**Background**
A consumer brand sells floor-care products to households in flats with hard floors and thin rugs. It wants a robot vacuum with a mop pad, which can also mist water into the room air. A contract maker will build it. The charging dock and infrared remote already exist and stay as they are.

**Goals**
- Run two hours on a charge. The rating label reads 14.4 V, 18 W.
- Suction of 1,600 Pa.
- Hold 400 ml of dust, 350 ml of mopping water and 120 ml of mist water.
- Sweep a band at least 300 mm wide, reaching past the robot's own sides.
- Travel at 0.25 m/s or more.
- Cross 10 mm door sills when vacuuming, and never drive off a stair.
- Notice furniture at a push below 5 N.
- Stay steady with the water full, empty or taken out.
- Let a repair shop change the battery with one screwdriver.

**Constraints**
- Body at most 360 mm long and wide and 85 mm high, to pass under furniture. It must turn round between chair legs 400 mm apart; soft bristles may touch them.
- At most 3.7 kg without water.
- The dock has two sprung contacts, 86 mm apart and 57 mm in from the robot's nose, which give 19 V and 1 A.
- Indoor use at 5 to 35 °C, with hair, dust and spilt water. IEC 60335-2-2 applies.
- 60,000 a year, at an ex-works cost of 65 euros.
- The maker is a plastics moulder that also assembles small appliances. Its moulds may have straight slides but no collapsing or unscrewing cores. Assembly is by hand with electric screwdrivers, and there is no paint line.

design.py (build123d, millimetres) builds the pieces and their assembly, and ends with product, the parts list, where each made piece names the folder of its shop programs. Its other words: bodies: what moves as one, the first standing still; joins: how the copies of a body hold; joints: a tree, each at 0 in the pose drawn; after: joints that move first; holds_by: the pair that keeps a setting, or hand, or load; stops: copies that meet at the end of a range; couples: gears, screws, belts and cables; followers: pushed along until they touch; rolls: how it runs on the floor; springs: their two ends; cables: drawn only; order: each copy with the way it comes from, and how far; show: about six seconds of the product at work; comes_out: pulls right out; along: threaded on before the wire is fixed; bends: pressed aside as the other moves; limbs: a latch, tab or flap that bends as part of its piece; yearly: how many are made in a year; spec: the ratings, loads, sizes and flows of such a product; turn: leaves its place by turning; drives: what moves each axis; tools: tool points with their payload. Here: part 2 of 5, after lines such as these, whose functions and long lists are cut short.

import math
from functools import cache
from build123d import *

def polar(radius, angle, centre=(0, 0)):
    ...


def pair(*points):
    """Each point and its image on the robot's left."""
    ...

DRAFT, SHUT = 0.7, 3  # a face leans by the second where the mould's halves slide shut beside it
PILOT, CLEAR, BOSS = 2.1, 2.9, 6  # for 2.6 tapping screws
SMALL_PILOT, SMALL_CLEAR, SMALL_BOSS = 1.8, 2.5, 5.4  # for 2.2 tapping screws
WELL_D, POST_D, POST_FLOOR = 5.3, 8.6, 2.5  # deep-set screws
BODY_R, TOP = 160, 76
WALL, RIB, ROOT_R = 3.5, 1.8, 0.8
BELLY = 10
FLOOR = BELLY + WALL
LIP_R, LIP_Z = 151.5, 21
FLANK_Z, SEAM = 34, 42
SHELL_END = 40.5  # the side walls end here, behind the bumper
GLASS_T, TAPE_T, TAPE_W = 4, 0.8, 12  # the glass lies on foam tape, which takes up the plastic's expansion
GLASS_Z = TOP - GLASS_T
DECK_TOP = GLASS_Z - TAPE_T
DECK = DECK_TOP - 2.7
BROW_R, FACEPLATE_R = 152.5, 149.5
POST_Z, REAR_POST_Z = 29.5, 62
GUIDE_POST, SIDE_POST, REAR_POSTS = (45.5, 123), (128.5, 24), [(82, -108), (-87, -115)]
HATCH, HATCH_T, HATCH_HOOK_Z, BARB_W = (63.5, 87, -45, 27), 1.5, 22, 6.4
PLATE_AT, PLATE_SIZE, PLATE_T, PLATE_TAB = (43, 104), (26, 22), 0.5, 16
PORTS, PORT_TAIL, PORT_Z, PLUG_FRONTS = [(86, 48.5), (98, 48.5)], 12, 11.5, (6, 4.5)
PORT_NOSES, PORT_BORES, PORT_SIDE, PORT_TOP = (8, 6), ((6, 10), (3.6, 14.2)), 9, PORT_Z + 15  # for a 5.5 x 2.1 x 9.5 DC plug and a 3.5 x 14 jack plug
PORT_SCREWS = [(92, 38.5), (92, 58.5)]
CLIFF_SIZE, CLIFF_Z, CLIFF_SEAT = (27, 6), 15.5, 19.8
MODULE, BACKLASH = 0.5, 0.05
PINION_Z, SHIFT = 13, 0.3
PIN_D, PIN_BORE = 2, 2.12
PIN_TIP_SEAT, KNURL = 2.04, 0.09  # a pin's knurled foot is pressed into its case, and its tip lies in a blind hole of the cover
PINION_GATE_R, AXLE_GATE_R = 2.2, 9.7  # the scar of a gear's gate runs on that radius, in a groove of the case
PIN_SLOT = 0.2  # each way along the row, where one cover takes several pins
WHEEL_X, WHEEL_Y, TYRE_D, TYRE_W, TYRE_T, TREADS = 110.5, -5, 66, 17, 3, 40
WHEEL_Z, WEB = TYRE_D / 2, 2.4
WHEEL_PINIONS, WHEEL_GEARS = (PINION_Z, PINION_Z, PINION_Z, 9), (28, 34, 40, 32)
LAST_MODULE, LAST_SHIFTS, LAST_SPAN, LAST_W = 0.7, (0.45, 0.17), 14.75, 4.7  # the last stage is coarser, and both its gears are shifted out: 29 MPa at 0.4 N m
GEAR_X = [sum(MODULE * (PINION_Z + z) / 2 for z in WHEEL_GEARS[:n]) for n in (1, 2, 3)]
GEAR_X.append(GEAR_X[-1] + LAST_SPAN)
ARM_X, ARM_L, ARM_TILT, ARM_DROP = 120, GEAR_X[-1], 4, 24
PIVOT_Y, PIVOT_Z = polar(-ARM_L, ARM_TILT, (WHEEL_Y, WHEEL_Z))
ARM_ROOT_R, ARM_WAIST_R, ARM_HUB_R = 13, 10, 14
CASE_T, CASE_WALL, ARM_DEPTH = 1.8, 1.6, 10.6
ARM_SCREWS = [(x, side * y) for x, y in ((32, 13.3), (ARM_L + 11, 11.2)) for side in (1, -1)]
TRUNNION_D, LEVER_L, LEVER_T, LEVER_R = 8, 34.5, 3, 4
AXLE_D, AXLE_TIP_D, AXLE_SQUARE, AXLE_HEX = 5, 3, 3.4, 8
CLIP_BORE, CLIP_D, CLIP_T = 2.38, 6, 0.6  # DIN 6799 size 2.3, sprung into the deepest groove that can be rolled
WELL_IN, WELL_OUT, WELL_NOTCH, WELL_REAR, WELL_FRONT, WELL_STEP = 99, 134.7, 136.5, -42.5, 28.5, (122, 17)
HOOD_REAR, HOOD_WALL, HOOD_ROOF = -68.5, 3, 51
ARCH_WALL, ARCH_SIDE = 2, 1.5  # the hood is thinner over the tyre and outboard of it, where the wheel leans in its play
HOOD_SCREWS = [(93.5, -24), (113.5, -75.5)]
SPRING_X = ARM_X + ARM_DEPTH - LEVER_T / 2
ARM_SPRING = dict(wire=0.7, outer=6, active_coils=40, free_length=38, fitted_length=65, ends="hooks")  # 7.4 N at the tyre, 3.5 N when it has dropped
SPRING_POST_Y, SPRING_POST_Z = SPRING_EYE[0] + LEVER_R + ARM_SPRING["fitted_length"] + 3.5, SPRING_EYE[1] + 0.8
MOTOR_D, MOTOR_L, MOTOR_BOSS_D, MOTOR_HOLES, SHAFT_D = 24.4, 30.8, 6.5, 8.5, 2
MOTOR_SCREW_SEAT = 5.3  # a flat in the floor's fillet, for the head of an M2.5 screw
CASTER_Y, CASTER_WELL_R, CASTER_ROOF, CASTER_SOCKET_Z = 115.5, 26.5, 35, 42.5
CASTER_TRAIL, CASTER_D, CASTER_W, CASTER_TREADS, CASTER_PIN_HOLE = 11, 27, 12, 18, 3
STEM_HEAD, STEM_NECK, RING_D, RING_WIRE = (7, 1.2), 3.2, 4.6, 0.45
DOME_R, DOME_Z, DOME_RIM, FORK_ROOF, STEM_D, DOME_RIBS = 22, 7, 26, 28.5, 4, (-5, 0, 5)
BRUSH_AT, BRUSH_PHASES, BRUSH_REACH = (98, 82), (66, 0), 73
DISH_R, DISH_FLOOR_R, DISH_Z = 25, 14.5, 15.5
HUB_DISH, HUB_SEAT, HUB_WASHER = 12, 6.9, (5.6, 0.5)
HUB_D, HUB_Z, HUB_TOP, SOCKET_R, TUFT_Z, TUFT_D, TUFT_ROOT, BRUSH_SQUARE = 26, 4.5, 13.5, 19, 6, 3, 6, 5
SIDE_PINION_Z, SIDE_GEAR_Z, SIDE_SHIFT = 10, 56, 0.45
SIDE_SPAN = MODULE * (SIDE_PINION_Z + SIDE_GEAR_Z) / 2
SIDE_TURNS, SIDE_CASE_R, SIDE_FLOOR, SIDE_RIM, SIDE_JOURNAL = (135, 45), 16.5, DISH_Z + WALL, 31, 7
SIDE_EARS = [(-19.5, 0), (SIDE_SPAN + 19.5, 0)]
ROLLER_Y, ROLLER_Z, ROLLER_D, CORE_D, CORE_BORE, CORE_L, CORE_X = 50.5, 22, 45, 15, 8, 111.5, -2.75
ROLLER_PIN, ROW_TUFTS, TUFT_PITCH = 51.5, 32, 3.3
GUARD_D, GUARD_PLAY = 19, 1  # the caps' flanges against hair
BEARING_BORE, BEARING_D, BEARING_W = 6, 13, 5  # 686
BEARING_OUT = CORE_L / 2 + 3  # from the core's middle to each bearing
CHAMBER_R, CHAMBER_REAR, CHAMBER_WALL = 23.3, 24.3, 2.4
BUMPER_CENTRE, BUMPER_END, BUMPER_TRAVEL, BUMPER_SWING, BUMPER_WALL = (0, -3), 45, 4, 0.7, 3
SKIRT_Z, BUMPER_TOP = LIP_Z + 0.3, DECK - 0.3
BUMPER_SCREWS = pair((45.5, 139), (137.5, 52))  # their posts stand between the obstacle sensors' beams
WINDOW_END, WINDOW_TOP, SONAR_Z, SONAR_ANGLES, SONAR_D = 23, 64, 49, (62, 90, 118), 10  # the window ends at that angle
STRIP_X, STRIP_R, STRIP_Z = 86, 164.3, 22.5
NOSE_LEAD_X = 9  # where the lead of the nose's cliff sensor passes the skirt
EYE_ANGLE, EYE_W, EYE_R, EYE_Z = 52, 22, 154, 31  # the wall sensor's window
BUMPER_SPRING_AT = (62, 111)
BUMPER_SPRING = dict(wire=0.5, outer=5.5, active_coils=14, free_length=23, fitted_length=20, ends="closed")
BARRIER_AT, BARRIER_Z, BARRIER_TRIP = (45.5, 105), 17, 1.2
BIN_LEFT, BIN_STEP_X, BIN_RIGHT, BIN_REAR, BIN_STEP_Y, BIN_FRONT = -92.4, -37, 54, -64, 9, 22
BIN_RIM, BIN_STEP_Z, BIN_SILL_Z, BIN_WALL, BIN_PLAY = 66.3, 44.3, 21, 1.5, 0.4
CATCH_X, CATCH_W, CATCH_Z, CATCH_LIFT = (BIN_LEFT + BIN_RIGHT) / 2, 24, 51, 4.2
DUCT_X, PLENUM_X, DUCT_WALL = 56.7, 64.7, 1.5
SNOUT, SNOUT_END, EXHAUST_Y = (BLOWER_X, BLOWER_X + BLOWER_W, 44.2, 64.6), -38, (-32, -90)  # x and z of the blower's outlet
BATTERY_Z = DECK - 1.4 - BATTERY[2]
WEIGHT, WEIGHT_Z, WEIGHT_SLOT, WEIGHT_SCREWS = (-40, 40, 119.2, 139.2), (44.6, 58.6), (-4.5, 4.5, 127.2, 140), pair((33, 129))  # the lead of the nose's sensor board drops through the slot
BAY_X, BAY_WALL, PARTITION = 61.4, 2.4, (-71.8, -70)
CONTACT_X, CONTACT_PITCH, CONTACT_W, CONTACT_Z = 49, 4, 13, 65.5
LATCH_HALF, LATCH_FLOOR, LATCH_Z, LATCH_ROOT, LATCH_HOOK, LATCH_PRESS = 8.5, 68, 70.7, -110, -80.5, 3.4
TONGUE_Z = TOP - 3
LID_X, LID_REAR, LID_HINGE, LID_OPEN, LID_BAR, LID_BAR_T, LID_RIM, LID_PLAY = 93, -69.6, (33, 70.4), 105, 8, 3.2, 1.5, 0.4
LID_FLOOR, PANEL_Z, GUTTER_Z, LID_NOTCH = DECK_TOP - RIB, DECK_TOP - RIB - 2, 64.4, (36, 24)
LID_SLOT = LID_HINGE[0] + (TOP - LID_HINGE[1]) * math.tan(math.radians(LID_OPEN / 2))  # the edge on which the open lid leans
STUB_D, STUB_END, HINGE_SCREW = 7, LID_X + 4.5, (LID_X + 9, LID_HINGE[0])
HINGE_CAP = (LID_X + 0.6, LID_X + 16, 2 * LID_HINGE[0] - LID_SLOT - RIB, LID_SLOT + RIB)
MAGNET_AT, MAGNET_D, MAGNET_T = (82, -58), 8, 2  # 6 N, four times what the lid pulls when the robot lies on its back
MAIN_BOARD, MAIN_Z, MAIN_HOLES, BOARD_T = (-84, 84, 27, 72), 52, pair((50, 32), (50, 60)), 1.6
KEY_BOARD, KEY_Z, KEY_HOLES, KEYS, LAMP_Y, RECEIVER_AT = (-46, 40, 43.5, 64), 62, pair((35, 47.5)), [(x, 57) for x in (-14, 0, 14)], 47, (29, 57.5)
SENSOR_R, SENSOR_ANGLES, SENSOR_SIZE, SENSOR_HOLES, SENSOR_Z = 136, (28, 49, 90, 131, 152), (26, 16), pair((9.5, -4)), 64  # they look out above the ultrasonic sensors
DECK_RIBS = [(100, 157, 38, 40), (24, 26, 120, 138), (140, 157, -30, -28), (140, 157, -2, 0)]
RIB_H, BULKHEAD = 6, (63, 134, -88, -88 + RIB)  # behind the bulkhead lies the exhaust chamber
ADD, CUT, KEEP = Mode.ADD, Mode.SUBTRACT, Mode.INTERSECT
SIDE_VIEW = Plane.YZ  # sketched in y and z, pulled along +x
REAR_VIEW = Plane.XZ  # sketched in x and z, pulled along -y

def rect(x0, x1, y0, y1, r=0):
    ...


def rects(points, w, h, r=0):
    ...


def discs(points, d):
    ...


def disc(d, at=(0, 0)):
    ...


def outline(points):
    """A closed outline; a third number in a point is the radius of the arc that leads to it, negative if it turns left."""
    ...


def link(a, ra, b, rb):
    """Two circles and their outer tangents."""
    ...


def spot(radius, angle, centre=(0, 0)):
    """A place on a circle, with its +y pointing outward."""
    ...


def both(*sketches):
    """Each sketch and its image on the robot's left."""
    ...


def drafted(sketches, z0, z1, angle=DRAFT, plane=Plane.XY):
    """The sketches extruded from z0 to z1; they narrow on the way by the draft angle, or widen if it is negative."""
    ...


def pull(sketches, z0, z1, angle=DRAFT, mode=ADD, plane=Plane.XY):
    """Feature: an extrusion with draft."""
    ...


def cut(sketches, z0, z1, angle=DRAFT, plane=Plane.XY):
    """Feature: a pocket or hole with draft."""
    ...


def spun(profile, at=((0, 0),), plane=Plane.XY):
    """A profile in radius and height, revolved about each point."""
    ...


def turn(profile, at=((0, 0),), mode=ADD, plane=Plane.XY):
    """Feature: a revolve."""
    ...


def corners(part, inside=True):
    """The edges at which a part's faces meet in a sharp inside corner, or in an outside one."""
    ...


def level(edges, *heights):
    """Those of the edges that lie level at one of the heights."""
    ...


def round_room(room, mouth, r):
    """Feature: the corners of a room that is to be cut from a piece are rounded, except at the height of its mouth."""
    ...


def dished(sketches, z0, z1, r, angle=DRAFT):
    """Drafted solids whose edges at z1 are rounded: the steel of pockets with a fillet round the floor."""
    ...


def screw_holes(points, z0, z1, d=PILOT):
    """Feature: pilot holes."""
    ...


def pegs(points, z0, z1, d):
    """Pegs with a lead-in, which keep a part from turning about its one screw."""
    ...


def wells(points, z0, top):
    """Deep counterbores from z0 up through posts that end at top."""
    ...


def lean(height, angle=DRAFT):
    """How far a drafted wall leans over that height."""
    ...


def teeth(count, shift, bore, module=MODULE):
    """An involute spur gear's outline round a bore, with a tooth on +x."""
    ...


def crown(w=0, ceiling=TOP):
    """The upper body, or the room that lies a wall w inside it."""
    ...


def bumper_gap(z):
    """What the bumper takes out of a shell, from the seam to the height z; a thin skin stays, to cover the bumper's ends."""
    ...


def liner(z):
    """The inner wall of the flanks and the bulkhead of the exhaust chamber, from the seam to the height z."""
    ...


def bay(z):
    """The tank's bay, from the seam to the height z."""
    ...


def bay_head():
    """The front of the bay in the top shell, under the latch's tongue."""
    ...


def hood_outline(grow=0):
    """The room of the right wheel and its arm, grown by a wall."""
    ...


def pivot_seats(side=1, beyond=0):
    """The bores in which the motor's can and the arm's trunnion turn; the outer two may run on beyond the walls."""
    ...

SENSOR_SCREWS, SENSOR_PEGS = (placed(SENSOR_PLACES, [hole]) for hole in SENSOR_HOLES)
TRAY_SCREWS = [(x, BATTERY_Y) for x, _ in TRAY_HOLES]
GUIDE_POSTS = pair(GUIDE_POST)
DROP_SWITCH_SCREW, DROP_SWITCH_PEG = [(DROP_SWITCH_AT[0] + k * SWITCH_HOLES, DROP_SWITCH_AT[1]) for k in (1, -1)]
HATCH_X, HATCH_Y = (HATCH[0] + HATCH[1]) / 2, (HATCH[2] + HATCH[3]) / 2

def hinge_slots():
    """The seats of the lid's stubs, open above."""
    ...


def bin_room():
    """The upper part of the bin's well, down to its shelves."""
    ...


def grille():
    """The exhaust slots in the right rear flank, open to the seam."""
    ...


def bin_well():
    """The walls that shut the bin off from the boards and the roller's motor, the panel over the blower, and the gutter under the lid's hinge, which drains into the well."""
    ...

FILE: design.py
@cache
def make_top_shell():
    hinge_y, hinge_z = LID_HINGE
    recess, ahead = LID_X + LID_PLAY, rect(-200, 200, PARTITION[1], 200)
    with BuildPart() as top:
        add(crown())
        add(crown(WALL, TOP - WALL), mode=CUT)
        with BuildPart(mode=ADD):
            pull(disc(2 * (FACEPLATE_R + WALL)), DECK, TOP - 1, -DRAFT)
            pull(rect(-200, 200, PARTITION[1] - 3, 200), DECK, TOP - 1, -DRAFT, KEEP)
        with BuildPart(mode=ADD):  # the rim is closed where the flanks end
            pull(rect(-200, 200, SHELL_END - 1, 200), DECK, TOP - 1, 0)
            add(crown(WALL / 2, TOP - 1), mode=KEEP)
        turn([(0, SEAM - 1), (BODY_R - 1.5, SEAM - 1), (BODY_R - 1.6, SEAM + 2.2), (0, SEAM + 2.2)], mode=CUT)
        with BuildPart(mode=CUT):
            pull(rect(-200, 200, SHELL_END + lean(DECK + 3 - SEAM, SHUT), 220), DECK, TOP + 1, -DRAFT)
            turn([(0, DECK), (BROW_R, DECK), (BROW_R - 0.1, TOP - 1), (BROW_R - 1.1, TOP, -1), (0, TOP)], mode=CUT)
        add(bumper_gap(DECK), mode=CUT)
        cut(rect(-4, 4, FACEPLATE_R - BUMPER_TRAVEL - 2, FACEPLATE_R + 2, 1.5), DECK, DECK + 0.6, 10)  # the scar of the bumper's gate runs in it
        with BuildPart(mode=ADD):  # inner wall, bulkhead with the exhaust duct's notch, ribs and the walls of the tank's bay
            add([liner(TOP), *drafted(both(*[rect(*rib) for rib in DECK_RIBS]), DECK - RIB_H, TOP, -0.5)])
            cut(rect(BAY_X, SNOUT[1] + DUCT_WALL + 1.4, BULKHEAD[2] - 2, BULKHEAD[3] + 2), SEAM, SNOUT[3] + DUCT_WALL + 1.1, 0.5)
            pull(rect(-BAY_X - BAY_WALL, BAY_X + BAY_WALL, -BODY_R, PARTITION[1] - 0.2), SEAM + 0.3, TOP, -0.5)
            add(crown(WALL / 2, TOP - 1), mode=KEEP)
            turn([(BODY_R - WALL - 0.3, SEAM), (BODY_R, SEAM), (BODY_R, SEAM + 2.2), (BODY_R - WALL - 0.3, SEAM + 2.2)], mode=CUT)
        add(grille(), mode=CUT)
        with BuildPart(mode=CUT) as room:  # the faceplate's recess, but for a rim round the lid
            pull(disc(2 * FACEPLATE_R + 2), TOP + 1, DECK_TOP)
            pull(ahead, TOP, DECK_TOP, mode=KEEP)
            fillet(level(room.edges(), DECK_TOP), ROOT_R)
            cut([rect(-recess - RIB, recess + RIB, -200, HINGE_CAP[2] - 0.3), rect(-recess + 0.1, recess - 0.1, 0, HINGE_CAP[3])], DECK_TOP, TOP)
        add(bin_well())
        with BuildPart(mode=CUT) as room:  # the lid's recess; the fillet at its rear lies within the lid's play
            pull(rect(-recess, recess, PARTITION[1], LID_SLOT), TOP, LID_FLOOR, 0.5)
            fillet(room.edges().group_by(Axis.Z)[0].sort_by(Axis.Y)[0], LID_PLAY)
        with BuildPart(mode=CUT) as room:  # the gutter
            pull(rect(-recess + 0.06, recess - 0.06, CHAMBER_REAR - 0.3, LID_SLOT - 0.06), LID_FLOOR, GUTTER_Z, 0.5)
            fillet([edge for edge in level(room.edges(), GUTTER_Z) if edge.center().Y > CHAMBER_REAR], RIB / 2)
        cut(rect(-2.5, 2.5, CHAMBER_REAR - 1, LID_SLOT - 3), GUTTER_Z, GUTTER_Z - 0.4, 10)  # the scar of the lid's gate swings through it
        add(bin_room(), mode=CUT)
        cut(rect(CATCH_X - CATCH_W / 2 - 1, CATCH_X + CATCH_W / 2 + 1, PARTITION[1] + 0.2, BIN_REAR), LID_FLOOR + 1, PANEL_Z, 0)
        for side in (1, -1):  # room for the wheels' hoods
            cut(disc(TYRE_D + 8, (WHEEL_Y, WHEEL_Z)), side * (WELL_IN - 3), side * (WELL_STEP[0] + 1), 0, SIDE_VIEW)
        add([bay(TOP + 1), bay_head()], mode=CUT)
        # the tongue behind which the tank's latch catches, and the seat of its contacts
        pull(rect(-LATCH_HALF, LATCH_HALF, LATCH_HOOK - 3.7, PARTITION[0] + 0.7), TONGUE_Z, TOP, 0)
        cut(rect(-5.5, 5.5, LATCH_HOOK - 0.2, LATCH_HOOK + 5), DECK, TOP + 1, 0)
        cut(rects([(CONTACT_X, PARTITION[1] - 1)], CONTACT_W + 0.8, 4), SEAM, PANEL_Z, 0.5)
        # hinge and magnet of the lid
        pull(both(rect(LID_X + 0.45, STUB_END + 2.2, hinge_y - 5.3, hinge_y + 5.3)), DECK + 1, hinge_z - STUB_D / 2 - 2, 0)
        pull(discs(pair(HINGE_SCREW), SMALL_BOSS), DECK + 1, DECK_TOP - 7.6)
        add(hinge_slots(), mode=CUT)
        screw_holes(pair(HINGE_SCREW), DECK_TOP, DECK_TOP - 6.2, SMALL_PILOT)
        cut(disc(MAGNET_D + 0.1, MAGNET_AT), LID_FLOOR, PANEL_Z, 0)
        # posts, cored from under the faceplate, and the bosses of the rear posts, the battery's tray and the small boards
        pull(discs(GUIDE_POSTS, BOSS + 0.4), POST_Z, DECK + 1, -DRAFT)
        pull(discs(pair(SIDE_POST), BOSS + 0.4), PIVOT_Z + 2.5, DECK + 1, -DRAFT)
        pull(discs(TRAY_SCREWS, BOSS + 0.4), BATTERY_Z, DECK + 1, -DRAFT)
        pull(discs(REAR_POSTS, BOSS), REAR_POST_Z, TOP - 1, -DRAFT)
        screw_holes(GUIDE_POSTS, POST_Z, SEAM + 1)
        screw_holes(pair(SIDE_POST), PIVOT_Z + 2.5, SEAM + 1)
        screw_holes(TRAY_SCREWS, BATTERY_Z, BATTERY_Z + 10)
        screw_holes(REAR_POSTS, REAR_POST_Z, TOP - WALL)
        cut(discs(pair(GUIDE_POST, SIDE_POST), 4), DECK_TOP, SEAM, 0.6)
        cut(discs(TRAY_SCREWS, 3.6), DECK_TOP, BATTERY_Z + 9, 0.6)
        pull([discs(SENSOR_SCREWS, SMALL_BOSS - 0.4), discs(SENSOR_PEGS, 3.4)], SENSOR_Z, DECK + 1, -DRAFT)
        add(pegs(SENSOR_PEGS, SENSOR_Z, SENSOR_Z - BOARD_T - 0.8, 2.35))
        pull(discs(KEY_HOLES, SMALL_BOSS - 0.4), KEY_Z + BOARD_T, DECK + 1, -DRAFT)
        screw_holes(SENSOR_SCREWS, SENSOR_Z, DECK + 1.1, SMALL_PILOT)
        screw_holes(KEY_HOLES, KEY_Z + BOARD_T, DECK + 1.1, SMALL_PILOT)
        pull(discs(WEIGHT_SCREWS, BOSS), WEIGHT_Z[1], DECK + 1, -DRAFT)
        screw_holes(WEIGHT_SCREWS, WEIGHT_Z[1], DECK + 1.1)
        cut([discs(KEYS, 11), rect(-18, 18, LAMP_Y - 2.5, LAMP_Y + 2.5, 1), *rects([RECEIVER_AT], 15, 14, 2)], DECK_TOP, DECK)  # keys, lamps and the remote's receiver
        # fillets at the roots of the rim round the lid, the gutter and the bin's well; of the ribs, inner walls and posts; and of the bay's sides and the bulkhead
        for z, length in ((DECK_TOP, 60), (DECK, 150), (GUTTER_Z - RIB, 150), (BIN_STEP_Z - 0.3 - RIB, 60)):
            fillet([edge for edge in level(corners(top.part), z) if edge.length > length], ROOT_R)
        fillet([edge for edge in level(corners(top.part), DECK) if 20 < edge.length < 60 and math.hypot(edge.center().X, edge.center().Y) < FACEPLATE_R], ROOT_R)
        roots = [edge for edge in level(corners(top.part), TOP - WALL) if edge.length > 50]
        fillet([edge for edge in roots if edge.center().Y < BULKHEAD[2] - RIB or abs(edge.center().Y - BULKHEAD[3]) < RIB / 2], BAY_WALL / 2)
    return top.part


def faceplate_plan(inset=0):
    """A horseshoe round the lid; toughened glass wants inside corners as round as it is thick."""
    gap = 0.4 + inset
    side, front = LID_X + LID_PLAY + RIB + gap, HINGE_CAP[3] + gap
    with BuildSketch() as plan:
        add(disc(2 * (FACEPLATE_R - inset)))
        add([rect(-200, 200, -200, PARTITION[1] + gap), rect(-side, side, -200, LID_HINGE[0]),
             rect(-HINGE_CAP[1] - gap, HINGE_CAP[1] + gap, HINGE_CAP[2] - gap, front, GLASS_T + inset)], mode=CUT)
    return plan.sketch


def make_faceplate():
    with BuildPart() as plate:  # the touch panel
        pull(faceplate_plan(), GLASS_Z, TOP, 0)
    return plate.part


def make_faceplate_tape():
    with BuildPart() as tape:  # a band along the glass's edges, broken at the keys
        pull(faceplate_plan(1), 0, TAPE_T, 0)
        cut([faceplate_plan(1 + TAPE_W), rect(KEY_BOARD[0], -KEY_BOARD[0], 0, KEY_BOARD[3])], 0, TAPE_T, 0)
    return tape.part


def make_hinge_cap():
    """Holds one of the lid's stubs down; it is built about its screw, with the lid on -x."""
    x0, x1, half = HINGE_CAP[0] - HINGE_SCREW[0], HINGE_CAP[1] - HINGE_SCREW[0], HINGE_CAP[3] - HINGE_SCREW[1]
    with BuildPart() as cap:
        pull(outline([(x0, -half), (x1 - 4, -half), (x1, 4 - half, -4), (x1, half - 4), (x1 - 4, half, -4), (x0, half)]), DECK_TOP, TOP, 1)
        cut(disc(STUB_D + 0.24, (0, LID_HINGE[1])), x0 - 1, STUB_END + 0.5 - HINGE_SCREW[0], 0, SIDE_VIEW)
        cut(disc(4.6), TOP, TOP - 2.2, 1)
        cut(disc(SMALL_CLEAR), DECK_TOP, TOP, 0)
    return cap.part


def lid_plan(inset=0):
    """The lid behind its hinge bar, with the notch for a finger."""
    (w, depth), front = LID_NOTCH, LID_HINGE[0] - LID_BAR + LID_RIM
    with BuildSketch() as plan:
        add(rect(-LID_X + inset, LID_X - inset, LID_REAR + inset, front - inset, 1))
        add(rect(-w / 2 - inset, w / 2 + inset, -200, LID_REAR + depth + inset, GLASS_T + inset), mode=CUT)
    return plan.sketch


def make_lid():
    y, z = LID_HINGE
    r, t, web = TOP - z, LID_BAR_T, LID_HINGE[0] - LID_BAR
    with BuildPart() as lid:  # a tray whose rim guards the glass, and a hinge bar
        pull(lid_plan(), LID_FLOOR, TOP)
        pull(outline([(web + 1, LID_FLOOR), (web + t, LID_FLOOR), (web + t + 0.05, TOP - 1.5 * t), (web + 1.5 * t + 0.05, TOP - t, t / 2), (y, TOP - t), (y + r - t, z, r - t), (y + r, z), (y, TOP, -r), (web + 1, TOP)]),
             -LID_X, LID_X, 0, plane=SIDE_VIEW)
        cut(lid_plan(LID_RIM), TOP, DECK_TOP)
        fillet(level(corners(lid.part), DECK_TOP), LID_RIM / 2)
        for side in (1, -1):
            pull(outline([(web + 1, z), (y + r - 1, z), (y, TOP - 1, -r + 1), (web + 1, TOP - 1)]), side * (LID_X - 4.5), side * LID_X, 0, plane=SIDE_VIEW)
            pull(disc(STUB_D, LID_HINGE), side * (LID_X - 3), side * STUB_END, 0, plane=SIDE_VIEW)
        cut(both(rect(LID_X - 1.5, STUB_END - 1.5, y - 1.2, y + 1.2, 0.6)), z - STUB_D / 2, z + 1.2)
        cut(disc(MAGNET_D + 0.1, MAGNET_AT), LID_FLOOR, DECK_TOP, 0)
    return lid.part


def make_lid_glass():
    with BuildPart() as glass:
        pull(lid_plan(LID_RIM + 0.5), GLASS_Z, TOP, 0)
    return glass.part


def make_lid_tape():
    with BuildPart() as tape:
        pull(lid_plan(LID_RIM + 1), 0, TAPE_T, 0)
        cut([lid_plan(LID_RIM + 1 + TAPE_W), disc(MAGNET_D + 2, MAGNET_AT)], 0, TAPE_T, 0)
    return tape.part


def make_hatch():
    x = HATCH_X
    with BuildPart() as hatch:
        pull(rect(*HATCH, 1), BELLY, BELLY + HATCH_T, 0)
        for y, way in ((HATCH[2], -1), (HATCH[3], 1)):  # hooks, ramped both ways
            pull(rect(x - 4, x + 4, y - way * 1.2, y), BELLY + HATCH_T, HATCH_HOOK_Z + 2.5, 0.5)
            pull(outline([(y - way * 0.5, HATCH_HOOK_Z - 0.42), (y + way * 0.8, HATCH_HOOK_Z + 0.36), (y + way * 0.8, HATCH_HOOK_Z + 0.7), (y - way * 0.5, HATCH_HOOK_Z + 2.5)]), x - BARB_W / 2, x + BARB_W / 2, 0, plane=SIDE_VIEW)
    return hatch.part


def make_cliff_window():
    w, h = CLIFF_SIZE
    with BuildPart() as window:
        pull(rects([(0, 0)], w + 0.04, h + 0.04, 1.5), LIP_Z, CLIFF_Z, 0.5)
        pull(rects([(0, 0)], w + 3.4, 3), CLIFF_SEAT, LIP_Z, 0)
        cut(rects([(0, 0)], w - 2.2, h - 2.2, 0.5), LIP_Z, CLIFF_Z + 1.2, 0.5)
        cut(rects([(0, 0)], 1, h + 2), CLIFF_Z, CLIFF_Z + 0.3, 0)  # a groove between lamp and eye
    return window.part


def make_charging_plate(folded=True):
    """Its face lies on z = 0; the tabs pass through the floor and are folded over it."""
    half, t, r = PLATE_SIZE[0] / 2, PLATE_T, PLATE_T
    x, z = half - t, t + WALL  # inside of a tab, top of the floor
    with BuildPart() as plate:
        pull(rects([(0, 0)], 2 * (x - r), PLATE_SIZE[1], 2), 0, t, 0)
        if folded:
            end = [(x + t, z - r), (x - r, z + t, -r - t), (x - r - 2, z + t), (x - r - 2, z), (x - r, z), (x, z - r, r)]
        else:
            tip = z - r + math.pi / 2 * (r + t / 2) + 2
            end = [(x + t, tip), (x, tip)]
        tab = outline([(x - r - 1, 0), (x - r, 0), (x + t, r + t, -r - t), *end, (x, r + t), (x - r, t, r), (x - r - 1, t)])
        pull(both(tab), -PLATE_TAB / 2, PLATE_TAB / 2, 0, plane=REAR_VIEW)
    return plate.part


def port_plug(k):
    """The cover of the charging socket (0) or the service socket (1)."""
    bore = PORT_BORES[k][0]
    with BuildPart() as plug:
        pull([rect(-3.7, 3.7, -6, PLUG_FRONTS[k], 1), rect(-1.5, 1.5, -PORT_TAIL - 2, 0, 1.2)], BELLY, PORT_Z, 0)
        pull(disc(bore + 0.2), PORT_Z, FLOOR + 1, 0)  # stopper and barbed anchor
        if bore > 5:
            cut(disc(bore - 2.6), FLOOR + 1, PORT_Z)
        turn([(0, PORT_Z), (1.04, PORT_Z), (1.04, FLOOR), (1.35, FLOOR), (0.7, FLOOR + 1.5), (0, FLOOR + 1.5)], [(0, -PORT_TAIL)])
    return plug.part


def make_socket_plug():
    return port_plug(0)


def make_service_plug():
    return port_plug(1)


def make_socket_bar():
    (left, y), (right, _) = PORTS
    with BuildPart() as bar:  # takes the push of a plug off both sockets
        pull([rect(left - 5.5, right + 5.5, y - 5, y + 5, 1.5), link(PORT_SCREWS[0], 3.2, PORT_SCREWS[1], 3.2)], PORT_TOP, PORT_TOP + 2, 0)
        cut([*rects(PORTS, 7.4, 4, 0.5), discs(PORT_SCREWS, SMALL_CLEAR)], PORT_TOP, PORT_TOP + 2, 0)
    return bar.part


# ---------------------------------------------------------------- bumper
@cache
def bumper_skin(w=0):
    """The bumper's whole ring, or the room a wall w inside it."""
    r = 4 - w
    return spun([(0, SKIRT_Z + w), (BODY_R - 5.5 - w / 2, SKIRT_Z + w), (BODY_R - 0.2 - w, FLANK_Z, -18 + w), (BODY_R - w, SEAM),
                 (BODY_R - 0.5 - w, BUMPER_TOP - 4), (BODY_R - 4.5, BUMPER_TOP - w, -r), (0, BUMPER_TOP - w)], [BUMPER_CENTRE])[0]


def window_arc(play=0):
    """The sector of the bumper's window, whose ends are square to the wall."""
    apex = (0, BUMPER_CENTRE[1] + play)
    x, y = polar(250, WINDOW_END, apex)
    return drafted(outline([apex, (x, y), (x, 250), (-x, 250), (-x, y)]), SEAM, WINDOW_TOP - play, SHUT)[0]


def sonar_plane(angle):
    """On the bumper's face, with z pointing out."""
    return Plane((*polar(BODY_R - 0.2, angle, BUMPER_CENTRE), SONAR_Z), x_dir=(0, 0, 1), z_dir=(*polar(1, angle), 0))


def bumper_arc(z):
    """What lies ahead of the bumper's ends, from the seam to the height z."""
    return drafted(rect(-200, 200, BUMPER_END, 200), SEAM, z, SHUT)[0]


def bumper_ends(z):
    """Feature: the ring is cut to the bumper's arc, from the seam to the height z, and its ends are stepped in."""
    add(bumper_arc(z), mode=KEEP)
    with BuildPart() as step:
        pull(rect(-200, 200, 0, BUMPER_END + BUMPER_TRAVEL), SEAM, z, -SHUT)
        add(bumper_skin(1), mode=CUT)
    add(step.part, mode=CUT)


def make_bumper():
    with BuildPart() as bumper:
        add(bumper_skin())
        add(bumper_skin(BUMPER_WALL), mode=CUT)
        cut(disc(2 * FACEPLATE_R, BUMPER_CENTRE), DECK - 5, TOP)
        bumper_ends(TOP)
        add(window_arc(), mode=CUT)
        pull(discs(BUMPER_SCREWS, BOSS), SEAM, BUMPER_TOP, -DRAFT)
        screw_holes(BUMPER_SCREWS, SEAM, SEAM + 11)
        cut(discs(BUMPER_SCREWS, 3.4), BUMPER_TOP, SEAM + 10, 0.6)
    return bumper.part


def make_bumper_window(drilled=True):
    with BuildPart() as window:  # passes infrared
        add(bumper_skin())
        add(bumper_skin(BUMPER_WALL), mode=CUT)
        add(window_arc(0.05), mode=KEEP)
        for angle in SONAR_ANGLES if drilled else ():
            cut(disc(SONAR_D + 0.1), 2, -5, 0, sonar_plane(angle))
    return window.part


EYE = Location((*BUMPER_CENTRE, 0), EYE_ANGLE - 90) * Pos(*BUMPER_CENTRE).inverse()  # from the nose round to the wall sensor


def eye_prism(play=0):
    """What the wall sensor's window takes out of the skirt, as if it lay at the nose."""
    back = BUMPER_CENTRE[1] + EYE_R + play
    return drafted(rect(-EYE_W / 2 + play, EYE_W / 2 - play, back, back + 12, 1.8), SKIRT_Z, EYE_Z - play, SHUT)[0]


def make_wall_window():
    with BuildPart() as window:  # a prism that passes infrared; the sensor lies on its flat back
        add(eye_prism(0.05))
        add(bumper_skin(), mode=KEEP)
    return window.part

def make_bumper_skirt():
    (x, y), (spring_x, spring_y) = GUIDE_POST, BUMPER_SPRING_AT
    flange, seat = SKIRT_Z + BUMPER_WALL, spring_y + BUMPER_SPRING["fitted_length"]
    post_r, slot_r = POST_D / 2 + lean(POST_Z - SKIRT_Z), POST_D / 2 + 0.35
    with BuildPart() as skirt:
        add(bumper_skin())
        add(bumper_skin(BUMPER_WALL), mode=CUT)
        cut(disc(2 * LIP_R - 2, BUMPER_CENTRE), LIP_Z, FLANK_Z, 0)
        bumper_ends(LIP_Z)
        add(EYE * eye_prism(), mode=CUT)
        cut(spot(EYE_R, EYE_ANGLE, BUMPER_CENTRE) * rect(-EYE_W / 2 + 1, EYE_W / 2 - 1, -3, 0.6), flange, EYE_Z - 2, -SHUT)  # the flange ends square behind the window
        # guide tabs with their paddles, spring tongues and screw posts
        pull(both(outline([(x - 8, y - 8), (x + 8, y - 8), (x + 8, seat), (spring_x + 4.5, seat), (spring_x + 4.5, seat + 3), (x + 8, y + 16.5), (x - 20, y + 24), (x - 8, y + 6)]),
                  rect(spring_x - 1.6, spring_x + 1.6, seat - 10, seat + 1, 0.8)), SKIRT_Z, flange, 0)
        cut(both(link((x, y + slot_r - post_r), slot_r, (x, y + BUMPER_TRAVEL - slot_r + post_r), slot_r)), LIP_Z, FLANK_Z, 0)
        cut(rect(NOSE_LEAD_X - 2.5, NOSE_LEAD_X + 2.5, 0, LIP_R - 0.8), LIP_Z, FLANK_Z, 0)
        pull(both(rect(x - 0.9, x + 0.9, BARRIER_AT[1] + BARRIER_TRIP, y - 6)), SKIRT_Z, SKIRT_Z + 7)
        pull(discs(BUMPER_SCREWS, POST_D - 0.6), SEAM, SKIRT_Z, -0.5)
        add(wells(BUMPER_SCREWS, LIP_Z, SEAM), mode=CUT)
    return skirt.part


def make_bumper_strip():
    with BuildPart() as strip:
        turn([(BODY_R - 6, STRIP_Z), (STRIP_R - 1, STRIP_Z), (STRIP_R, STRIP_Z + 1, -1), (STRIP_R - 0.2, STRIP_Z + 6), (BODY_R + 0.4, FLANK_Z - 1), (BODY_R - 6, FLANK_Z - 1)], [BUMPER_CENTRE])
        add(bumper_skin(), mode=CUT)
        pull(rect(-STRIP_X, STRIP_X, 0, 200), STRIP_Z, SEAM, 2, KEEP)
    return strip.part


# ---------------------------------------------------------------- drive wheels
def arm_shape(inset=0):
    """The gear arm's outline, about its pivot, with the axle on +x."""
    return [disc(2 * (ARM_ROOT_R - inset)), link((GEAR_X[0], 0), ARM_WAIST_R - inset, (ARM_L, 0), ARM_HUB_R - inset)]


GEAR_PINS = [(x, 0) for x in GEAR_X[:3]]
GEAR_LAYERS = (6, 6.4, ARM_DEPTH - 0.5 - LAST_W, ARM_DEPTH - 0.2 - LAST_W)  # where wheel and pinion meet on each gear; every other one is upturned
MOTOR_SCREWS = [(0, MOTOR_HOLES), (0, -MOTOR_HOLES)]


def bush_seat(at, d, z0, z1):
    """Feature: a bush's press seat from z0 to its shoulder at z1, with a lead-in; it is strained by 1% at most."""
    way, r = math.copysign(1, z1 - z0), d / 2 - min(d / 200, 0.045)
    turn([(0, z0), (d / 2 + 0.3, z0), (d / 2 + 0.03, z0 + way * 0.3), (r, z1 - way * 2.9), (r, z1), (0, z1)], [at], CUT)


def scar_grooves(points, r, z, way):
    """Feature: ring grooves in the face at the height z, in which the scars of the gears' gates run free."""
    turn([(r - 0.75, z), (r - 0.55, z + way * 0.5), (r + 0.7, z + way * 0.5), (r + 0.9, z)], points, CUT)


@cache
def make_right_wheel_arm():
    with BuildPart() as arm:
        pull([*arm_shape(), discs(ARM_SCREWS, SMALL_BOSS)], ARM_DEPTH, 0, 0.6)
        pull([link((0, 8), LEVER_R, (0, LEVER_L), LEVER_R), link((0, 0), ARM_ROOT_R - 0.2, (0, LEVER_L - 8), LEVER_R - 0.2)], ARM_DEPTH, ARM_DEPTH - LEVER_T, 0)  # spring lever with its gussets
        pull(disc(11.4, (ARM_L, 0)), 0, -4.7)
        add(dished(arm_shape(CASE_WALL), ARM_DEPTH, CASE_T, CASE_WALL / 2, 0.6), mode=CUT)
        cut(discs(MOTOR_SCREWS, MOTOR_SCREW_SEAT), CASE_T + 1, CASE_T, 0)
        bush_seat((ARM_L, 0), 8, CASE_T, CASE_T - 5)
        scar_grooves(GEAR_PINS[1:2], PINION_GATE_R, CASE_T, -1)
        cut([disc(AXLE_D + 0.6, (ARM_L, 0)), disc(MOTOR_BOSS_D + 0.1), discs(MOTOR_SCREWS, 2.7), discs(GEAR_PINS, PIN_D), disc(2.2, (0, LEVER_L))], -6, ARM_DEPTH, 0)
        screw_holes(ARM_SCREWS, ARM_DEPTH, CASE_T, SMALL_PILOT)
    return arm.part


def make_left_wheel_arm():
    with BuildPart() as arm:
        add(make_right_wheel_arm())
        mirror(about=Plane.XZ, mode=Mode.REPLACE)
    return arm.part


def make_arm_cover():
    face, wall = ARM_DEPTH + CASE_T, WELL_NOTCH - ARM_X
    with BuildPart() as cover:
        pull([*arm_shape(), discs(ARM_SCREWS, SMALL_BOSS)], ARM_DEPTH, face, 1)
        pull(disc(9.2, (ARM_L, 0)), face, ARM_DEPTH + 5.3, 3)
        turn([(0, face), (5.5, face), (5.4, wall - 0.3), (TRUNNION_D / 2, wall - 0.3), (TRUNNION_D / 2, wall + 1.6), (TRUNNION_D / 2 - 0.4, wall + 2), (0, wall + 2)])
        cut(disc(5), ARM_DEPTH, wall + 0.3)
        bush_seat((ARM_L, 0), 6, ARM_DEPTH, ARM_DEPTH + 4)
        pull(discs(GEAR_PINS, 4.6), face, face + 1, 5)
        scar_grooves(GEAR_PINS[::2], PINION_GATE_R, ARM_DEPTH, 1)
        scar_grooves([(ARM_L, 0)], AXLE_GATE_R, ARM_DEPTH, 1)
        slots = [link((x - PIN_SLOT, y), PIN_TIP_SEAT / 2, (x + PIN_SLOT, y), PIN_TIP_SEAT / 2) for x, y in GEAR_PINS[:-1]]  # the last pin sets the cover; these take up the scatter of the others
        cut([*slots, disc(PIN_TIP_SEAT, GEAR_PINS[-1]), discs(ARM_SCREWS, SMALL_CLEAR)], ARM_DEPTH, face, 0)
    return cover.part


def gear_web(count, width, hub_d):
    """Feature: a moulded wheel's hub and web from z = 0 down; gives the diameter at which its toothed rim begins."""
    rim = MODULE * count - 4.4
    pull(disc(hub_d), 0, -width, 1)
    pull(disc(rim + 0.4), 0, -1.6, 0)
    return rim


def compound_gear(count, pinion=(PINION_Z, SHIFT, PIN_BORE), shift=SHIFT, width=3.8, length=4.4, hub=5):
    """A wheel below z = 0 and a pinion above it."""
    with BuildPart() as gear:
        rim = gear_web(count, width + 0.2, hub)
        cut(disc(PIN_BORE), -width - 1, 0, 0)
        add([*drafted(teeth(count, -shift, rim), 0, -width, 0), *drafted(teeth(*pinion), 0, length, 0)])
    return gear.part


def make_first_gear():
    return compound_gear(WHEEL_GEARS[0])


def make_second_gear():
    return compound_gear(WHEEL_GEARS[1])


def make_third_gear():
    return compound_gear(WHEEL_GEARS[2], (WHEEL_PINIONS[3], LAST_SHIFTS[0], PIN_BORE, LAST_MODULE), width=GEAR_LAYERS[2] - CASE_T - 0.4, length=LAST_W + 0.3)


def make_axle_gear():
    neck, rim = GEAR_LAYERS[3] - AXLE_NECK, LAST_MODULE * WHEEL_GEARS[3] - 4.4
    with BuildPart() as gear:
        pull(disc(rim + 0.4), neck, neck + 1.6, 0)
        pull(disc(7.7), neck, GEAR_LAYERS[3] - AXLE_SHOULDER, 1)
        cut(rects([(0, 0)], AXLE_SQUARE - 0.06, AXLE_SQUARE - 0.06), -5, 5, 0)
        pull(teeth(WHEEL_GEARS[3], LAST_SHIFTS[1], rim, LAST_MODULE), 0, -LAST_W, 0)
    return gear.part


AXLE_HEAD, AXLE_SHOULDER, AXLE_NECK, AXLE_END = (-17, -14.5), CASE_T + 0.2, ARM_DEPTH - 1, ARM_DEPTH + 3.7
AXLE_GROOVE = (AXLE_NECK + 0.1, AXLE_NECK + 0.75)  # its clip keeps the wheel in the arm


def hexagon(across):
    with BuildSketch() as sketch:
        RegularPolygon(across / 2, 6, major_radius=False)
    return sketch.sketch


def make_wheel_axle():
    with BuildPart() as axle:
        pull(hexagon(AXLE_HEX), *AXLE_HEAD, 0)
        pull(disc(AXLE_D - 0.04), AXLE_HEAD[1], AXLE_SHOULDER, 0)
        pull(rects([(0, 0)], AXLE_SQUARE, AXLE_SQUARE), AXLE_SHOULDER, AXLE_NECK, 0)
        r = AXLE_TIP_D / 2 - 0.02
        low, high = AXLE_GROOVE
        turn([(0, AXLE_NECK), (r, AXLE_NECK), (r, low), (CLIP_BORE / 2, low), (CLIP_BORE / 2, high), (r, high), (r, AXLE_END - 0.3), (r - 0.3, AXLE_END), (0, AXLE_END)])
    return axle.part


def wheel_rim(d, w, wall):
    """Feature: a crowned rim with a ridge that keys the tyre, and a web in the middle."""
    r, h, web = d / 2, w / 2, WEB / 2
    turn([(0, -web), (r - wall, -web), (r - wall + 0.15, -h), (r - 0.15, -h), (r, -1), (r + 0.6, -0.8), (r + 0.6, 0.8), (r, 1), (r - 0.15, h), (r - wall + 0.15, h), (r - wall, web), (0, web)])


@cache
def make_wheel_hub():
    d, shift = TYRE_D - 2 * TYRE_T, ARM_X - WHEEL_X
    with BuildPart() as hub:
        wheel_rim(d, TYRE_W, 3.2)
        pull(disc(12.4), 0, -TYRE_W / 2 + 0.5, 1)
        pull(disc(10.4), 0, shift - 5, 1)
        fillet(level(corners(hub.part), WEB / 2, -WEB / 2), WEB / 2)
        for height in (-TYRE_W / 2 + 2, shift - 5.4):
            pull([Rot(0, 0, 45 * k) * rect(4.8, d / 2 - 1.5, -1, 1) for k in range(8)], 0, height, 1)
        cut(hexagon(AXLE_HEX + 0.1), -TYRE_W / 2, AXLE_HEAD[1] + shift, 0)
        for side in (1, -1):  # the fit only centres it: the hexagon drives it, and it is shut in between the axle's head and the arm
            cut(disc(AXLE_D - 0.14), 0, side * TYRE_W / 2, -0.5)
    return hub.part


def tyre(hub, d, w, count, zigs):
    """A tread of chevrons, moulded over the hub."""
    r, h = d / 2, w / 2
    line = [((-1) ** k * 1.4, (h + 0.2) * (2 * k / zigs - 1)) for k in range(zigs + 1)]
    groove = outline([(u + 0.65, v) for u, v in line] + [(u - 0.65, v) for u, v in line[::-1]])
    with BuildPart() as part:
        turn([(r - TYRE_T - 0.5, -h), (r - 1, -h), (r, -h + 1, -1), (r, h - 1), (r - 1, h, -1), (r - TYRE_T - 0.5, h)])
        add(hub, mode=CUT)
        tool = drafted(groove, r - 0.7, r + 1, 0, SIDE_VIEW)[0]
        add([tool.moved(Rot(0, 0, 360 * (k + 0.5) / count)) for k in range(count)], mode=CUT)
    return part.part


def make_tyre():
    return tyre(make_wheel_hub(), TYRE_D, TYRE_W, TREADS, 4)


def wheel_hood(inset=0):
    """The arch over the right tyre."""
    arch_wall, side_wall = (inset * wall / HOOD_WALL for wall in (ARCH_WALL, ARCH_SIDE))
    with BuildPart() as hood:
        pull(rect(WELL_IN - HOOD_WALL + inset, WELL_STEP[0] + 0.4 - side_wall, WELL_REAR + arch_wall, WELL_FRONT + 1.5 + HOOD_WALL - arch_wall), PIVOT_Z, TOP)
        pull(disc(TYRE_D + 7.4 - 2 * arch_wall, (WHEEL_Y, WHEEL_Z)), WELL_IN - 5, WELL_OUT, 0, KEEP, SIDE_VIEW)
    return hood.part


@cache
def make_right_wheel_housing():
    ceiling = HOOD_ROOF - HOOD_WALL
    with BuildPart() as housing:
        pull(hood_outline(HOOD_WALL), PIVOT_Z, HOOD_ROOF)
        add(wheel_hood())
        pull(discs(HOOD_SCREWS, BOSS + 0.4), PIVOT_Z, PIVOT_Z + 9)
        pull([rect(HOOD_SCREWS[0][0], WELL_IN, HOOD_SCREWS[0][1] - 1.5, HOOD_SCREWS[0][1] + 1.5), rect(HOOD_SCREWS[1][0] - 1.5, HOOD_SCREWS[1][0] + 1.5, HOOD_SCREWS[1][1], HOOD_REAR)], PIVOT_Z, PIVOT_Z + 8)
        pull(rect(WELL_STEP[0], SIDE_POST[0] + 4.3, WELL_STEP[1], SIDE_POST[1] + 4.3, 1), PIVOT_Z, PIVOT_Z + 2.5, 0)
        with BuildPart(mode=CUT) as room:
            pull(hood_outline(), PIVOT_Z, ceiling)
            round_room(room.part, PIVOT_Z, HOOD_WALL / 2)
        with BuildPart(mode=CUT) as room:
            add(wheel_hood(HOOD_WALL))
            round_room(room.part, PIVOT_Z, HOOD_WALL / 3)
        # saddle of the motor, upper stop of the arm, spring post, and boss and peg of the drop switch
        pull(rect(ARM_X - 2.2, ARM_X - 0.5, HOOD_REAR - 0.5, WELL_REAR + 1.2), PIVOT_Z, ceiling + 1, -0.5)
        pull(rect(ARM_X + 8, ARM_X + ARM_DEPTH, WHEEL_Y - 3, WHEEL_Y + 3), ceiling + 1, WHEEL_Z + ARM_HUB_R, 0)
        turn([(0, HOOD_ROOF), (3.2, HOOD_ROOF), (3, SPRING_POST_Z - 1.3), (2.2, SPRING_POST_Z - 1.3), (2.2, SPRING_POST_Z), (0, SPRING_POST_Z)], [(SPRING_X, SPRING_POST_Y)])  # the hook lies round its neck
        pull(disc(SMALL_BOSS - 0.6, DROP_SWITCH_SCREW), ceiling + 1, ceiling - 3.5)
        add(pegs([DROP_SWITCH_PEG], HOOD_ROOF, HOOD_ROOF + 3, 2.2))
        add(pivot_seats(), mode=CUT)
        cut(rect(SPRING_X - 2.3, SPRING_X + 2.3, PIVOT_Y - 9, PIVOT_Y + 13.6), ceiling - 1, HOOD_ROOF + 1, 0)
        cut(disc(CLEAR, SIDE_POST), PIVOT_Z, PIVOT_Z + 3, 0)
        screw_holes(HOOD_SCREWS, PIVOT_Z, PIVOT_Z + 9)
        screw_holes([(SPRING_X, SPRING_POST_Y)], SPRING_POST_Z, SPRING_POST_Z - 6.8, SMALL_PILOT)
        cut(disc(2.6, (SPRING_X, SPRING_POST_Y)), ceiling - HOOD_WALL / 2, ceiling + 7)
        screw_holes([DROP_SWITCH_SCREW], HOOD_ROOF, ceiling - 3.5, SMALL_PILOT)
    return housing.part


def make_left_wheel_housing():
    with BuildPart() as housing:
        add(make_right_wheel_housing())
        mirror(about=Plane.YZ, mode=Mode.REPLACE)
    return housing.part


def coil(sizes):
    """A coil spring."""
    with BuildPart() as spring:
        pull(disc(sizes["outer"]), 0, sizes["fitted_length"], 0)
        cut(disc(sizes["outer"] - 2 * sizes["wire"]), 0, sizes["fitted_length"], 0)
    return spring.part


def make_arm_spring():
    return coil(ARM_SPRING)


def make_bumper_spring():
    return coil(BUMPER_SPRING)


# ---------------------------------------------------------------- caster
CASTER_AXLE = (CASTER_TRAIL, CASTER_D / 2)
FORK_HALF = CASTER_W / 2 + 0.6


def caster_dome(w=0):
    return spun([(0, DOME_Z + w), (DOME_R - w, DOME_RIM, -DOME_R - 0.3 + w), (0, DOME_RIM)])[0]


def caster_slot(w=0):
    """The tunnel in which the caster's wheel runs, grown by a wall."""
    plan = rect(-FORK_HALF - 0.25 - w, FORK_HALF + 0.25 + w, CASTER_TRAIL - CASTER_D / 2 - 2 - w, 40, 1 + w)
    return dished(plan, 4, FORK_ROOF + w, 0.65 + w / 2)[0]  # the fillet clears the stem's head


def make_caster_body():
    y, z = CASTER_AXLE
    cheek = lambda r: outline([(y - r - 0.2, DOME_RIM - 2), (y - r, z), (y + r, z, -r), (y + r + 0.2, DOME_RIM - 2)])
    with BuildPart() as body:
        add(caster_dome())
        with BuildPart(mode=ADD):  # the bosses of the wheel's pin
            pull(cheek(5), -14.6, 0, 0, plane=SIDE_VIEW)
            pull(cheek(3.2), 0, 10.2, 0, plane=SIDE_VIEW)
            pull(rect(-14.5, 10.1, 0, DOME_R), DOME_RIM - 2, 5, DRAFT, KEEP)
        with BuildPart(mode=ADD):  # three ribs shield the wheel from behind
            pull([rect(x - 0.7, x + 0.7, -13, y - CASTER_D / 2) for x in DOME_RIBS], DOME_RIM - 8, 4)
            add(caster_dome(-1.5), mode=KEEP)
        add(caster_dome(2), mode=CUT)
        with BuildPart(mode=ADD):
            add(caster_slot(2))
            with BuildPart(mode=KEEP):
                add(caster_dome(1))
                pull(disc(2 * DOME_R - 3), DOME_RIM, FORK_ROOF + 2, 3)
        pull(disc(8.4), FORK_ROOF + 1, CASTER_ROOF - 0.8)
        add(caster_slot(), mode=CUT)
        cut(rect(-12.6, -FORK_HALF - 2.4, y - 3, y + 3), DOME_RIM, z - 1)
        cut(disc(STEM_D - 0.09), FORK_ROOF - 1, CASTER_ROOF, 0)
        cut(disc(CASTER_PIN_HOLE, CASTER_AXLE), -16, 12, 0, SIDE_VIEW)
    return body.part


@cache
def make_caster_hub():
    with BuildPart() as hub:
        wheel_rim(CASTER_D - 2 * TYRE_T, CASTER_W, 1.8)
        for side in (1, -1):
            pull(disc(6.8), 0, side * (CASTER_W / 2 + 0.3), 1)
            cut(disc(3.15), 0, side * CASTER_W, -0.5)
        fillet(level(corners(hub.part), WEB / 2, -WEB / 2), WEB / 2)
    return hub.part


def make_caster_tyre():
    return tyre(make_caster_hub(), CASTER_D, CASTER_W, CASTER_TREADS, 4)


STEM_GROOVE = (CASTER_SOCKET_Z + 0.1, CASTER_SOCKET_Z + 0.75)
STEM_END = CASTER_SOCKET_Z + 2.5


def make_caster_stem():
    r, head, foot, (low, high) = STEM_D / 2, STEM_HEAD[0] / 2, FORK_ROOF - STEM_HEAD[1], STEM_GROOVE
    with BuildPart() as stem:  # its grip ring sinks into the groove when the caster is pulled out
        turn([(0, foot), (head, foot), (head, FORK_ROOF), (r, FORK_ROOF), (r, low), (STEM_NECK / 2, low), (STEM_NECK / 2, high), (r, high), (r, STEM_END - 0.4), (r - 0.4, STEM_END), (0, STEM_END)])
    return stem.part


# ---------------------------------------------------------------- side brushes
SIDE_GEAR_TOP = SIDE_FLOOR + CASE_T + 4.3
SIDE_LAYER = SIDE_GEAR_TOP + 0.6  # underside of the compound gear's wheel
SIDE_HUB_D = 8.4  # of the compound gear; its rim runs free, and carries the scar of the gate


def side_shape(inset=0):
    return [disc(2 * (SIDE_CASE_R - inset), (x, 0)) for x in (0, SIDE_SPAN)]


def side_ears():
    return [link(ear, 3.2, (SIDE_SPAN / 2 + (ear[0] - SIDE_SPAN / 2) * 0.75, 0), 4.5) for ear in SIDE_EARS]


def make_side_gear_case():
    with BuildPart() as case:
        pull(side_shape(), SIDE_RIM, SIDE_FLOOR)
        pull(side_ears(), SIDE_RIM, SIDE_RIM - 2, 0)
        pull(disc(SIDE_JOURNAL + 4), SIDE_FLOOR, DISH_Z - 0.8, 1)
        add(dished(side_shape(CASE_WALL), SIDE_RIM, SIDE_FLOOR + CASE_T, CASE_WALL / 2), mode=CUT)
        turn([(0, DISH_Z - 1), (SIDE_JOURNAL / 2 + 0.08, DISH_Z - 1), (SIDE_JOURNAL / 2 + 0.13, SIDE_FLOOR + CASE_T - 0.3), (SIDE_JOURNAL / 2 + 0.45, SIDE_FLOOR + CASE_T), (0, SIDE_FLOOR + CASE_T)], mode=CUT)
        cut([disc(PIN_D, (SIDE_SPAN, 0)), discs(SIDE_EARS, CLEAR)], SIDE_FLOOR, SIDE_RIM, 0)
    return case.part


def make_side_gear_cover():
    with BuildPart() as cover:  # carries the motor
        pull([*side_shape(), *side_ears()], SIDE_RIM, SIDE_RIM + CASE_T, 0)
        pull(disc(4.4, (SIDE_SPAN, 0)), SIDE_RIM, SIDE_LAYER + 3.4, 0)
        cut([disc(MOTOR_BOSS_D + 0.1), discs(MOTOR_SCREWS, 2.2), discs(SIDE_EARS, CLEAR)], SIDE_RIM, SIDE_RIM + CASE_T, 0)
        cut(disc(PIN_TIP_SEAT, (SIDE_SPAN, 0)), SIDE_LAYER, SIDE_RIM + 0.6, 0)
    return cover.part


def make_side_compound_gear():
    return compound_gear(SIDE_GEAR_Z, (SIDE_PINION_Z, SIDE_SHIFT, PIN_BORE), SIDE_SHIFT, 3, SIDE_LAYER - SIDE_FLOOR - CASE_T - 0.2, SIDE_HUB_D)


def make_side_output_gear():
    shoulder, low, rim = HUB_TOP, SIDE_GEAR_TOP - 4, MODULE * SIDE_GEAR_Z - 4.6
    with BuildPart() as gear:
        pull(disc(rim + 0.4), SIDE_GEAR_TOP, SIDE_GEAR_TOP - 1.8, 0)  # the web's top runs free, and carries the scar of the gate
        pull(disc(SIDE_JOURNAL + 3), low - 0.2, SIDE_GEAR_TOP, -0.5)
        pull(disc(SIDE_JOURNAL), low, shoulder, 0.5)
        pull(rects([(0, 0)], BRUSH_SQUARE, BRUSH_SQUARE, 0.8), shoulder, HUB_Z + 4, 0.5)
        screw_holes([(0, 0)], HUB_Z + 4, shoulder + 3, SMALL_PILOT)
        cut(disc(3.6), SIDE_GEAR_TOP, shoulder + 2)
        pull(teeth(SIDE_GEAR_Z, -SIDE_SHIFT, rim), low, SIDE_GEAR_TOP, 0)
    return gear.part


def socket_plane(k):
    """At the mouth of one of the hub's three sockets, with z pointing out."""
    return Plane((*polar(SOCKET_R, 120 * k), TUFT_Z), x_dir=(0, 0, 1), z_dir=(*polar(1, 120 * k), 0))


def make_brush_hub(drilled=True):
    r = HUB_D / 2
    with BuildPart() as hub:
        turn([(0, HUB_Z), (r - 4, HUB_Z), (r, HUB_Z + 4, -4), (r - 0.2, HUB_TOP), (0, HUB_TOP)])
        turn([(5.6, HUB_Z + 5), (r - 2.6, HUB_Z + 5), (r - 2.4, HUB_TOP), (5.4, HUB_TOP)], mode=CUT)
        sockets = [Rot(0, 0, 120 * k) * rect(8.5, SOCKET_R, -3, 3) for k in range(3)]
        pull(sockets, HUB_Z + 4, TUFT_Z - 2.6, 1)
        for k in range(3 if drilled else 0):
            turn([(0, 1), (TUFT_D / 2, 1), (TUFT_D / 2, -TUFT_ROOT), (0, -TUFT_ROOT - 0.3 * TUFT_D)], mode=CUT, plane=socket_plane(k))
        cut(disc(HUB_DISH), HUB_Z, HUB_Z + 0.5, 30)
        cut(rects([(0, 0)], 6.6, 6.6, 0.5), HUB_Z - 1, HUB_SEAT, 1)
        cut(rects([(0, 0)], BRUSH_SQUARE + 0.1, BRUSH_SQUARE + 0.1, 0.6), HUB_TOP, HUB_Z + 4, 0.5)
        cut(disc(SMALL_CLEAR), HUB_Z, HUB_TOP, 0)
    return hub.part


def make_tuft():
    """A bundle of nylon bristles that fans out along +x and slopes to the floor."""
    length, strands = BRUSH_REACH - SOCKET_R - 1, 5
    fan = [(0, -1.3)]
    for k in range(strands):
        tip = 9.6 * (k / strands - 0.5)
        fan += [(length, tip + 0.2), (length, tip + 1.7), (0.35 * length, 0.5 * (tip + 1.92))]
    with BuildPart() as tuft:
        pull(disc(TUFT_D, (0, TUFT_Z)), SOCKET_R - TUFT_ROOT, SOCKET_R + 3, 0, plane=SIDE_VIEW)
        slope = math.atan2(TUFT_Z - 0.8, length)
        pull(outline(fan[:-1] + [(0, 1.3)]), -0.7, 0.7, 0, plane=Plane((SOCKET_R + 1, 0, TUFT_Z), x_dir=(math.cos(slope), 0, -math.sin(slope)), z_dir=(math.sin(slope), 0, math.cos(slope))))
    return tuft.part


# ---------------------------------------------------------------- roller
CHAMBER_X = (CORE_X - BEARING_OUT + 0.6, CORE_X + BEARING_OUT - 0.6)
BEARING_X = (CORE_X - BEARING_OUT - BEARING_W, CORE_X + BEARING_OUT)


def core_bore(side):
    """The tapered bore in one end of the core."""
    return drafted(disc(CORE_BORE), side * CORE_L / 2, side * 1, 0.5)[0]


def make_roller_core(drilled=True):
    with BuildPart() as core:
        pull(disc(CORE_D), -CORE_L / 2, CORE_L / 2, 0)
        add([core_bore(1), core_bore(-1)], mode=CUT)
        length = ROW_TUFTS * TUFT_PITCH / 2 + 0.1
        for side in (1, -1):
            cut(rect(-1.5, 1.5, -length, length), side * (CORE_D / 2 - 2), side * CORE_D, 0, SIDE_VIEW)
        if drilled:
            cut(discs([(0, ROLLER_PIN), (0, -ROLLER_PIN)], PIN_D), -CORE_D, CORE_D, 0, REAR_VIEW)
    return core.part


def make_bristle_row():
    """A strip of flaring, close-packed tufts along +x, whose lean forms a chevron."""
    length, root = ROW_TUFTS * TUFT_PITCH / 2, CORE_D / 2
    with BuildPart() as row:
        pull(rect(-1.48, 1.48, -length, length), root - 2, root + 0.8, 0, plane=SIDE_VIEW)
        tufts = []
        for k in range(ROW_TUFTS):
            z = (k - (ROW_TUFTS - 1) / 2) * TUFT_PITCH
            tilt = math.radians(8 - 55 * (z / length) ** 2)
            reach = math.sqrt((ROLLER_D / 2 - 0.15) ** 2 - (root * math.sin(tilt)) ** 2) - root * math.cos(tilt)
            tufts += drafted(hexagon(1.5), 0, reach, -2.8, Plane((root, 0, z), x_dir=(0, 0, 1), z_dir=(math.cos(tilt), math.sin(tilt), 0)))
        add(tufts)
    return row.part


def roller_cap(blade):
    """The plug lies below z = 0, in the core; the hair guard and the journal stand above it."""
    seat, end = BEARING_OUT - CORE_L / 2, BEARING_OUT - CORE_L / 2 + BEARING_W
    with BuildPart() as cap:
        turn([(0, -8), (CORE_BORE / 2 - 0.45, -8), (CORE_BORE / 2 - lean(7.6, 0.5) + 0.04, -7.6), (CORE_BORE / 2 + 0.04, 0), (GUARD_D / 2, 0), (GUARD_D / 2, 1.8), (4, 1.8), (4, seat),
              (BEARING_BORE / 2 + 0.04, seat), (BEARING_BORE / 2 + 0.04, end - 0.3), (BEARING_BORE / 2 - 0.3, end), (0, end)])
        if blade:
            pull(rect(-1.35, 1.35, -2.35, 2.35, 0.3), end, end + 6, 0.5)
        turn([(0, -8), (2.2, -8), (2.1, 0.5), (1.3, 0.5), (1.2, end - 1.5), (0, end - 1.5)], mode=CUT)
        cut(rect(-1.1, 1.1, -6, 6), -8, ROLLER_PIN - CORE_L / 2 + 1.2, 0.5)
    return cap.part


def make_roller_drive_cap():
    return roller_cap(True)


def make_roller_end_cap():
    return roller_cap(False)


def chamber(w=0):
    """The room in which the roller turns, grown by a wall: flat at the rear, arched in front."""
    rear, roof, r = CHAMBER_REAR + CHAMBER_WALL - w, ROLLER_Z + CHAMBER_R + w, CHAMBER_R + w
    with BuildPart() as room:
        pull(outline([(rear, FLOOR), (ROLLER_Y + r + 0.15, FLOOR), (ROLLER_Y + r, ROLLER_Z), (ROLLER_Y, roof, -r), (rear + lean(roof - FLOOR), roof)]), -80, 80, 0, plane=SIDE_VIEW)
        pull(rect(CHAMBER_X[0] - w, CHAMBER_X[1] + w, 0, 100), FLOOR, TOP, 0.5, KEEP)
        if not w:
            round_room(room.part, FLOOR, CHAMBER_WALL / 2)
    return room.part


def arch(r, x0, x1, angle=DRAFT):
    """A slot that is open below and ends round about the roller's axis."""
    foot = r + lean(ROLLER_Z - FLOOR, angle)
    return drafted(outline([(ROLLER_Y - foot, FLOOR), (ROLLER_Y + foot, FLOOR), (ROLLER_Y + r, ROLLER_Z), (ROLLER_Y - r, ROLLER_Z, -r)]), x0, x1, 0, SIDE_VIEW)


def blade_slot():
    """Where the roller's blade passes out to its drive."""
    return arch(3.5, -100, CHAMBER_X[0] + 2, SHUT)[0]


def bearing_nest(r, grow):
    """The arches over both bearings."""
    with BuildPart() as nest:
        add(arch(r, -80, 80))
        pull(rect(BEARING_X[0] - 0.35 - grow, BEARING_X[1] + BEARING_W + 0.35 + grow, 0, 100), FLOOR, TOP, 0.5, KEEP)
    return nest.part
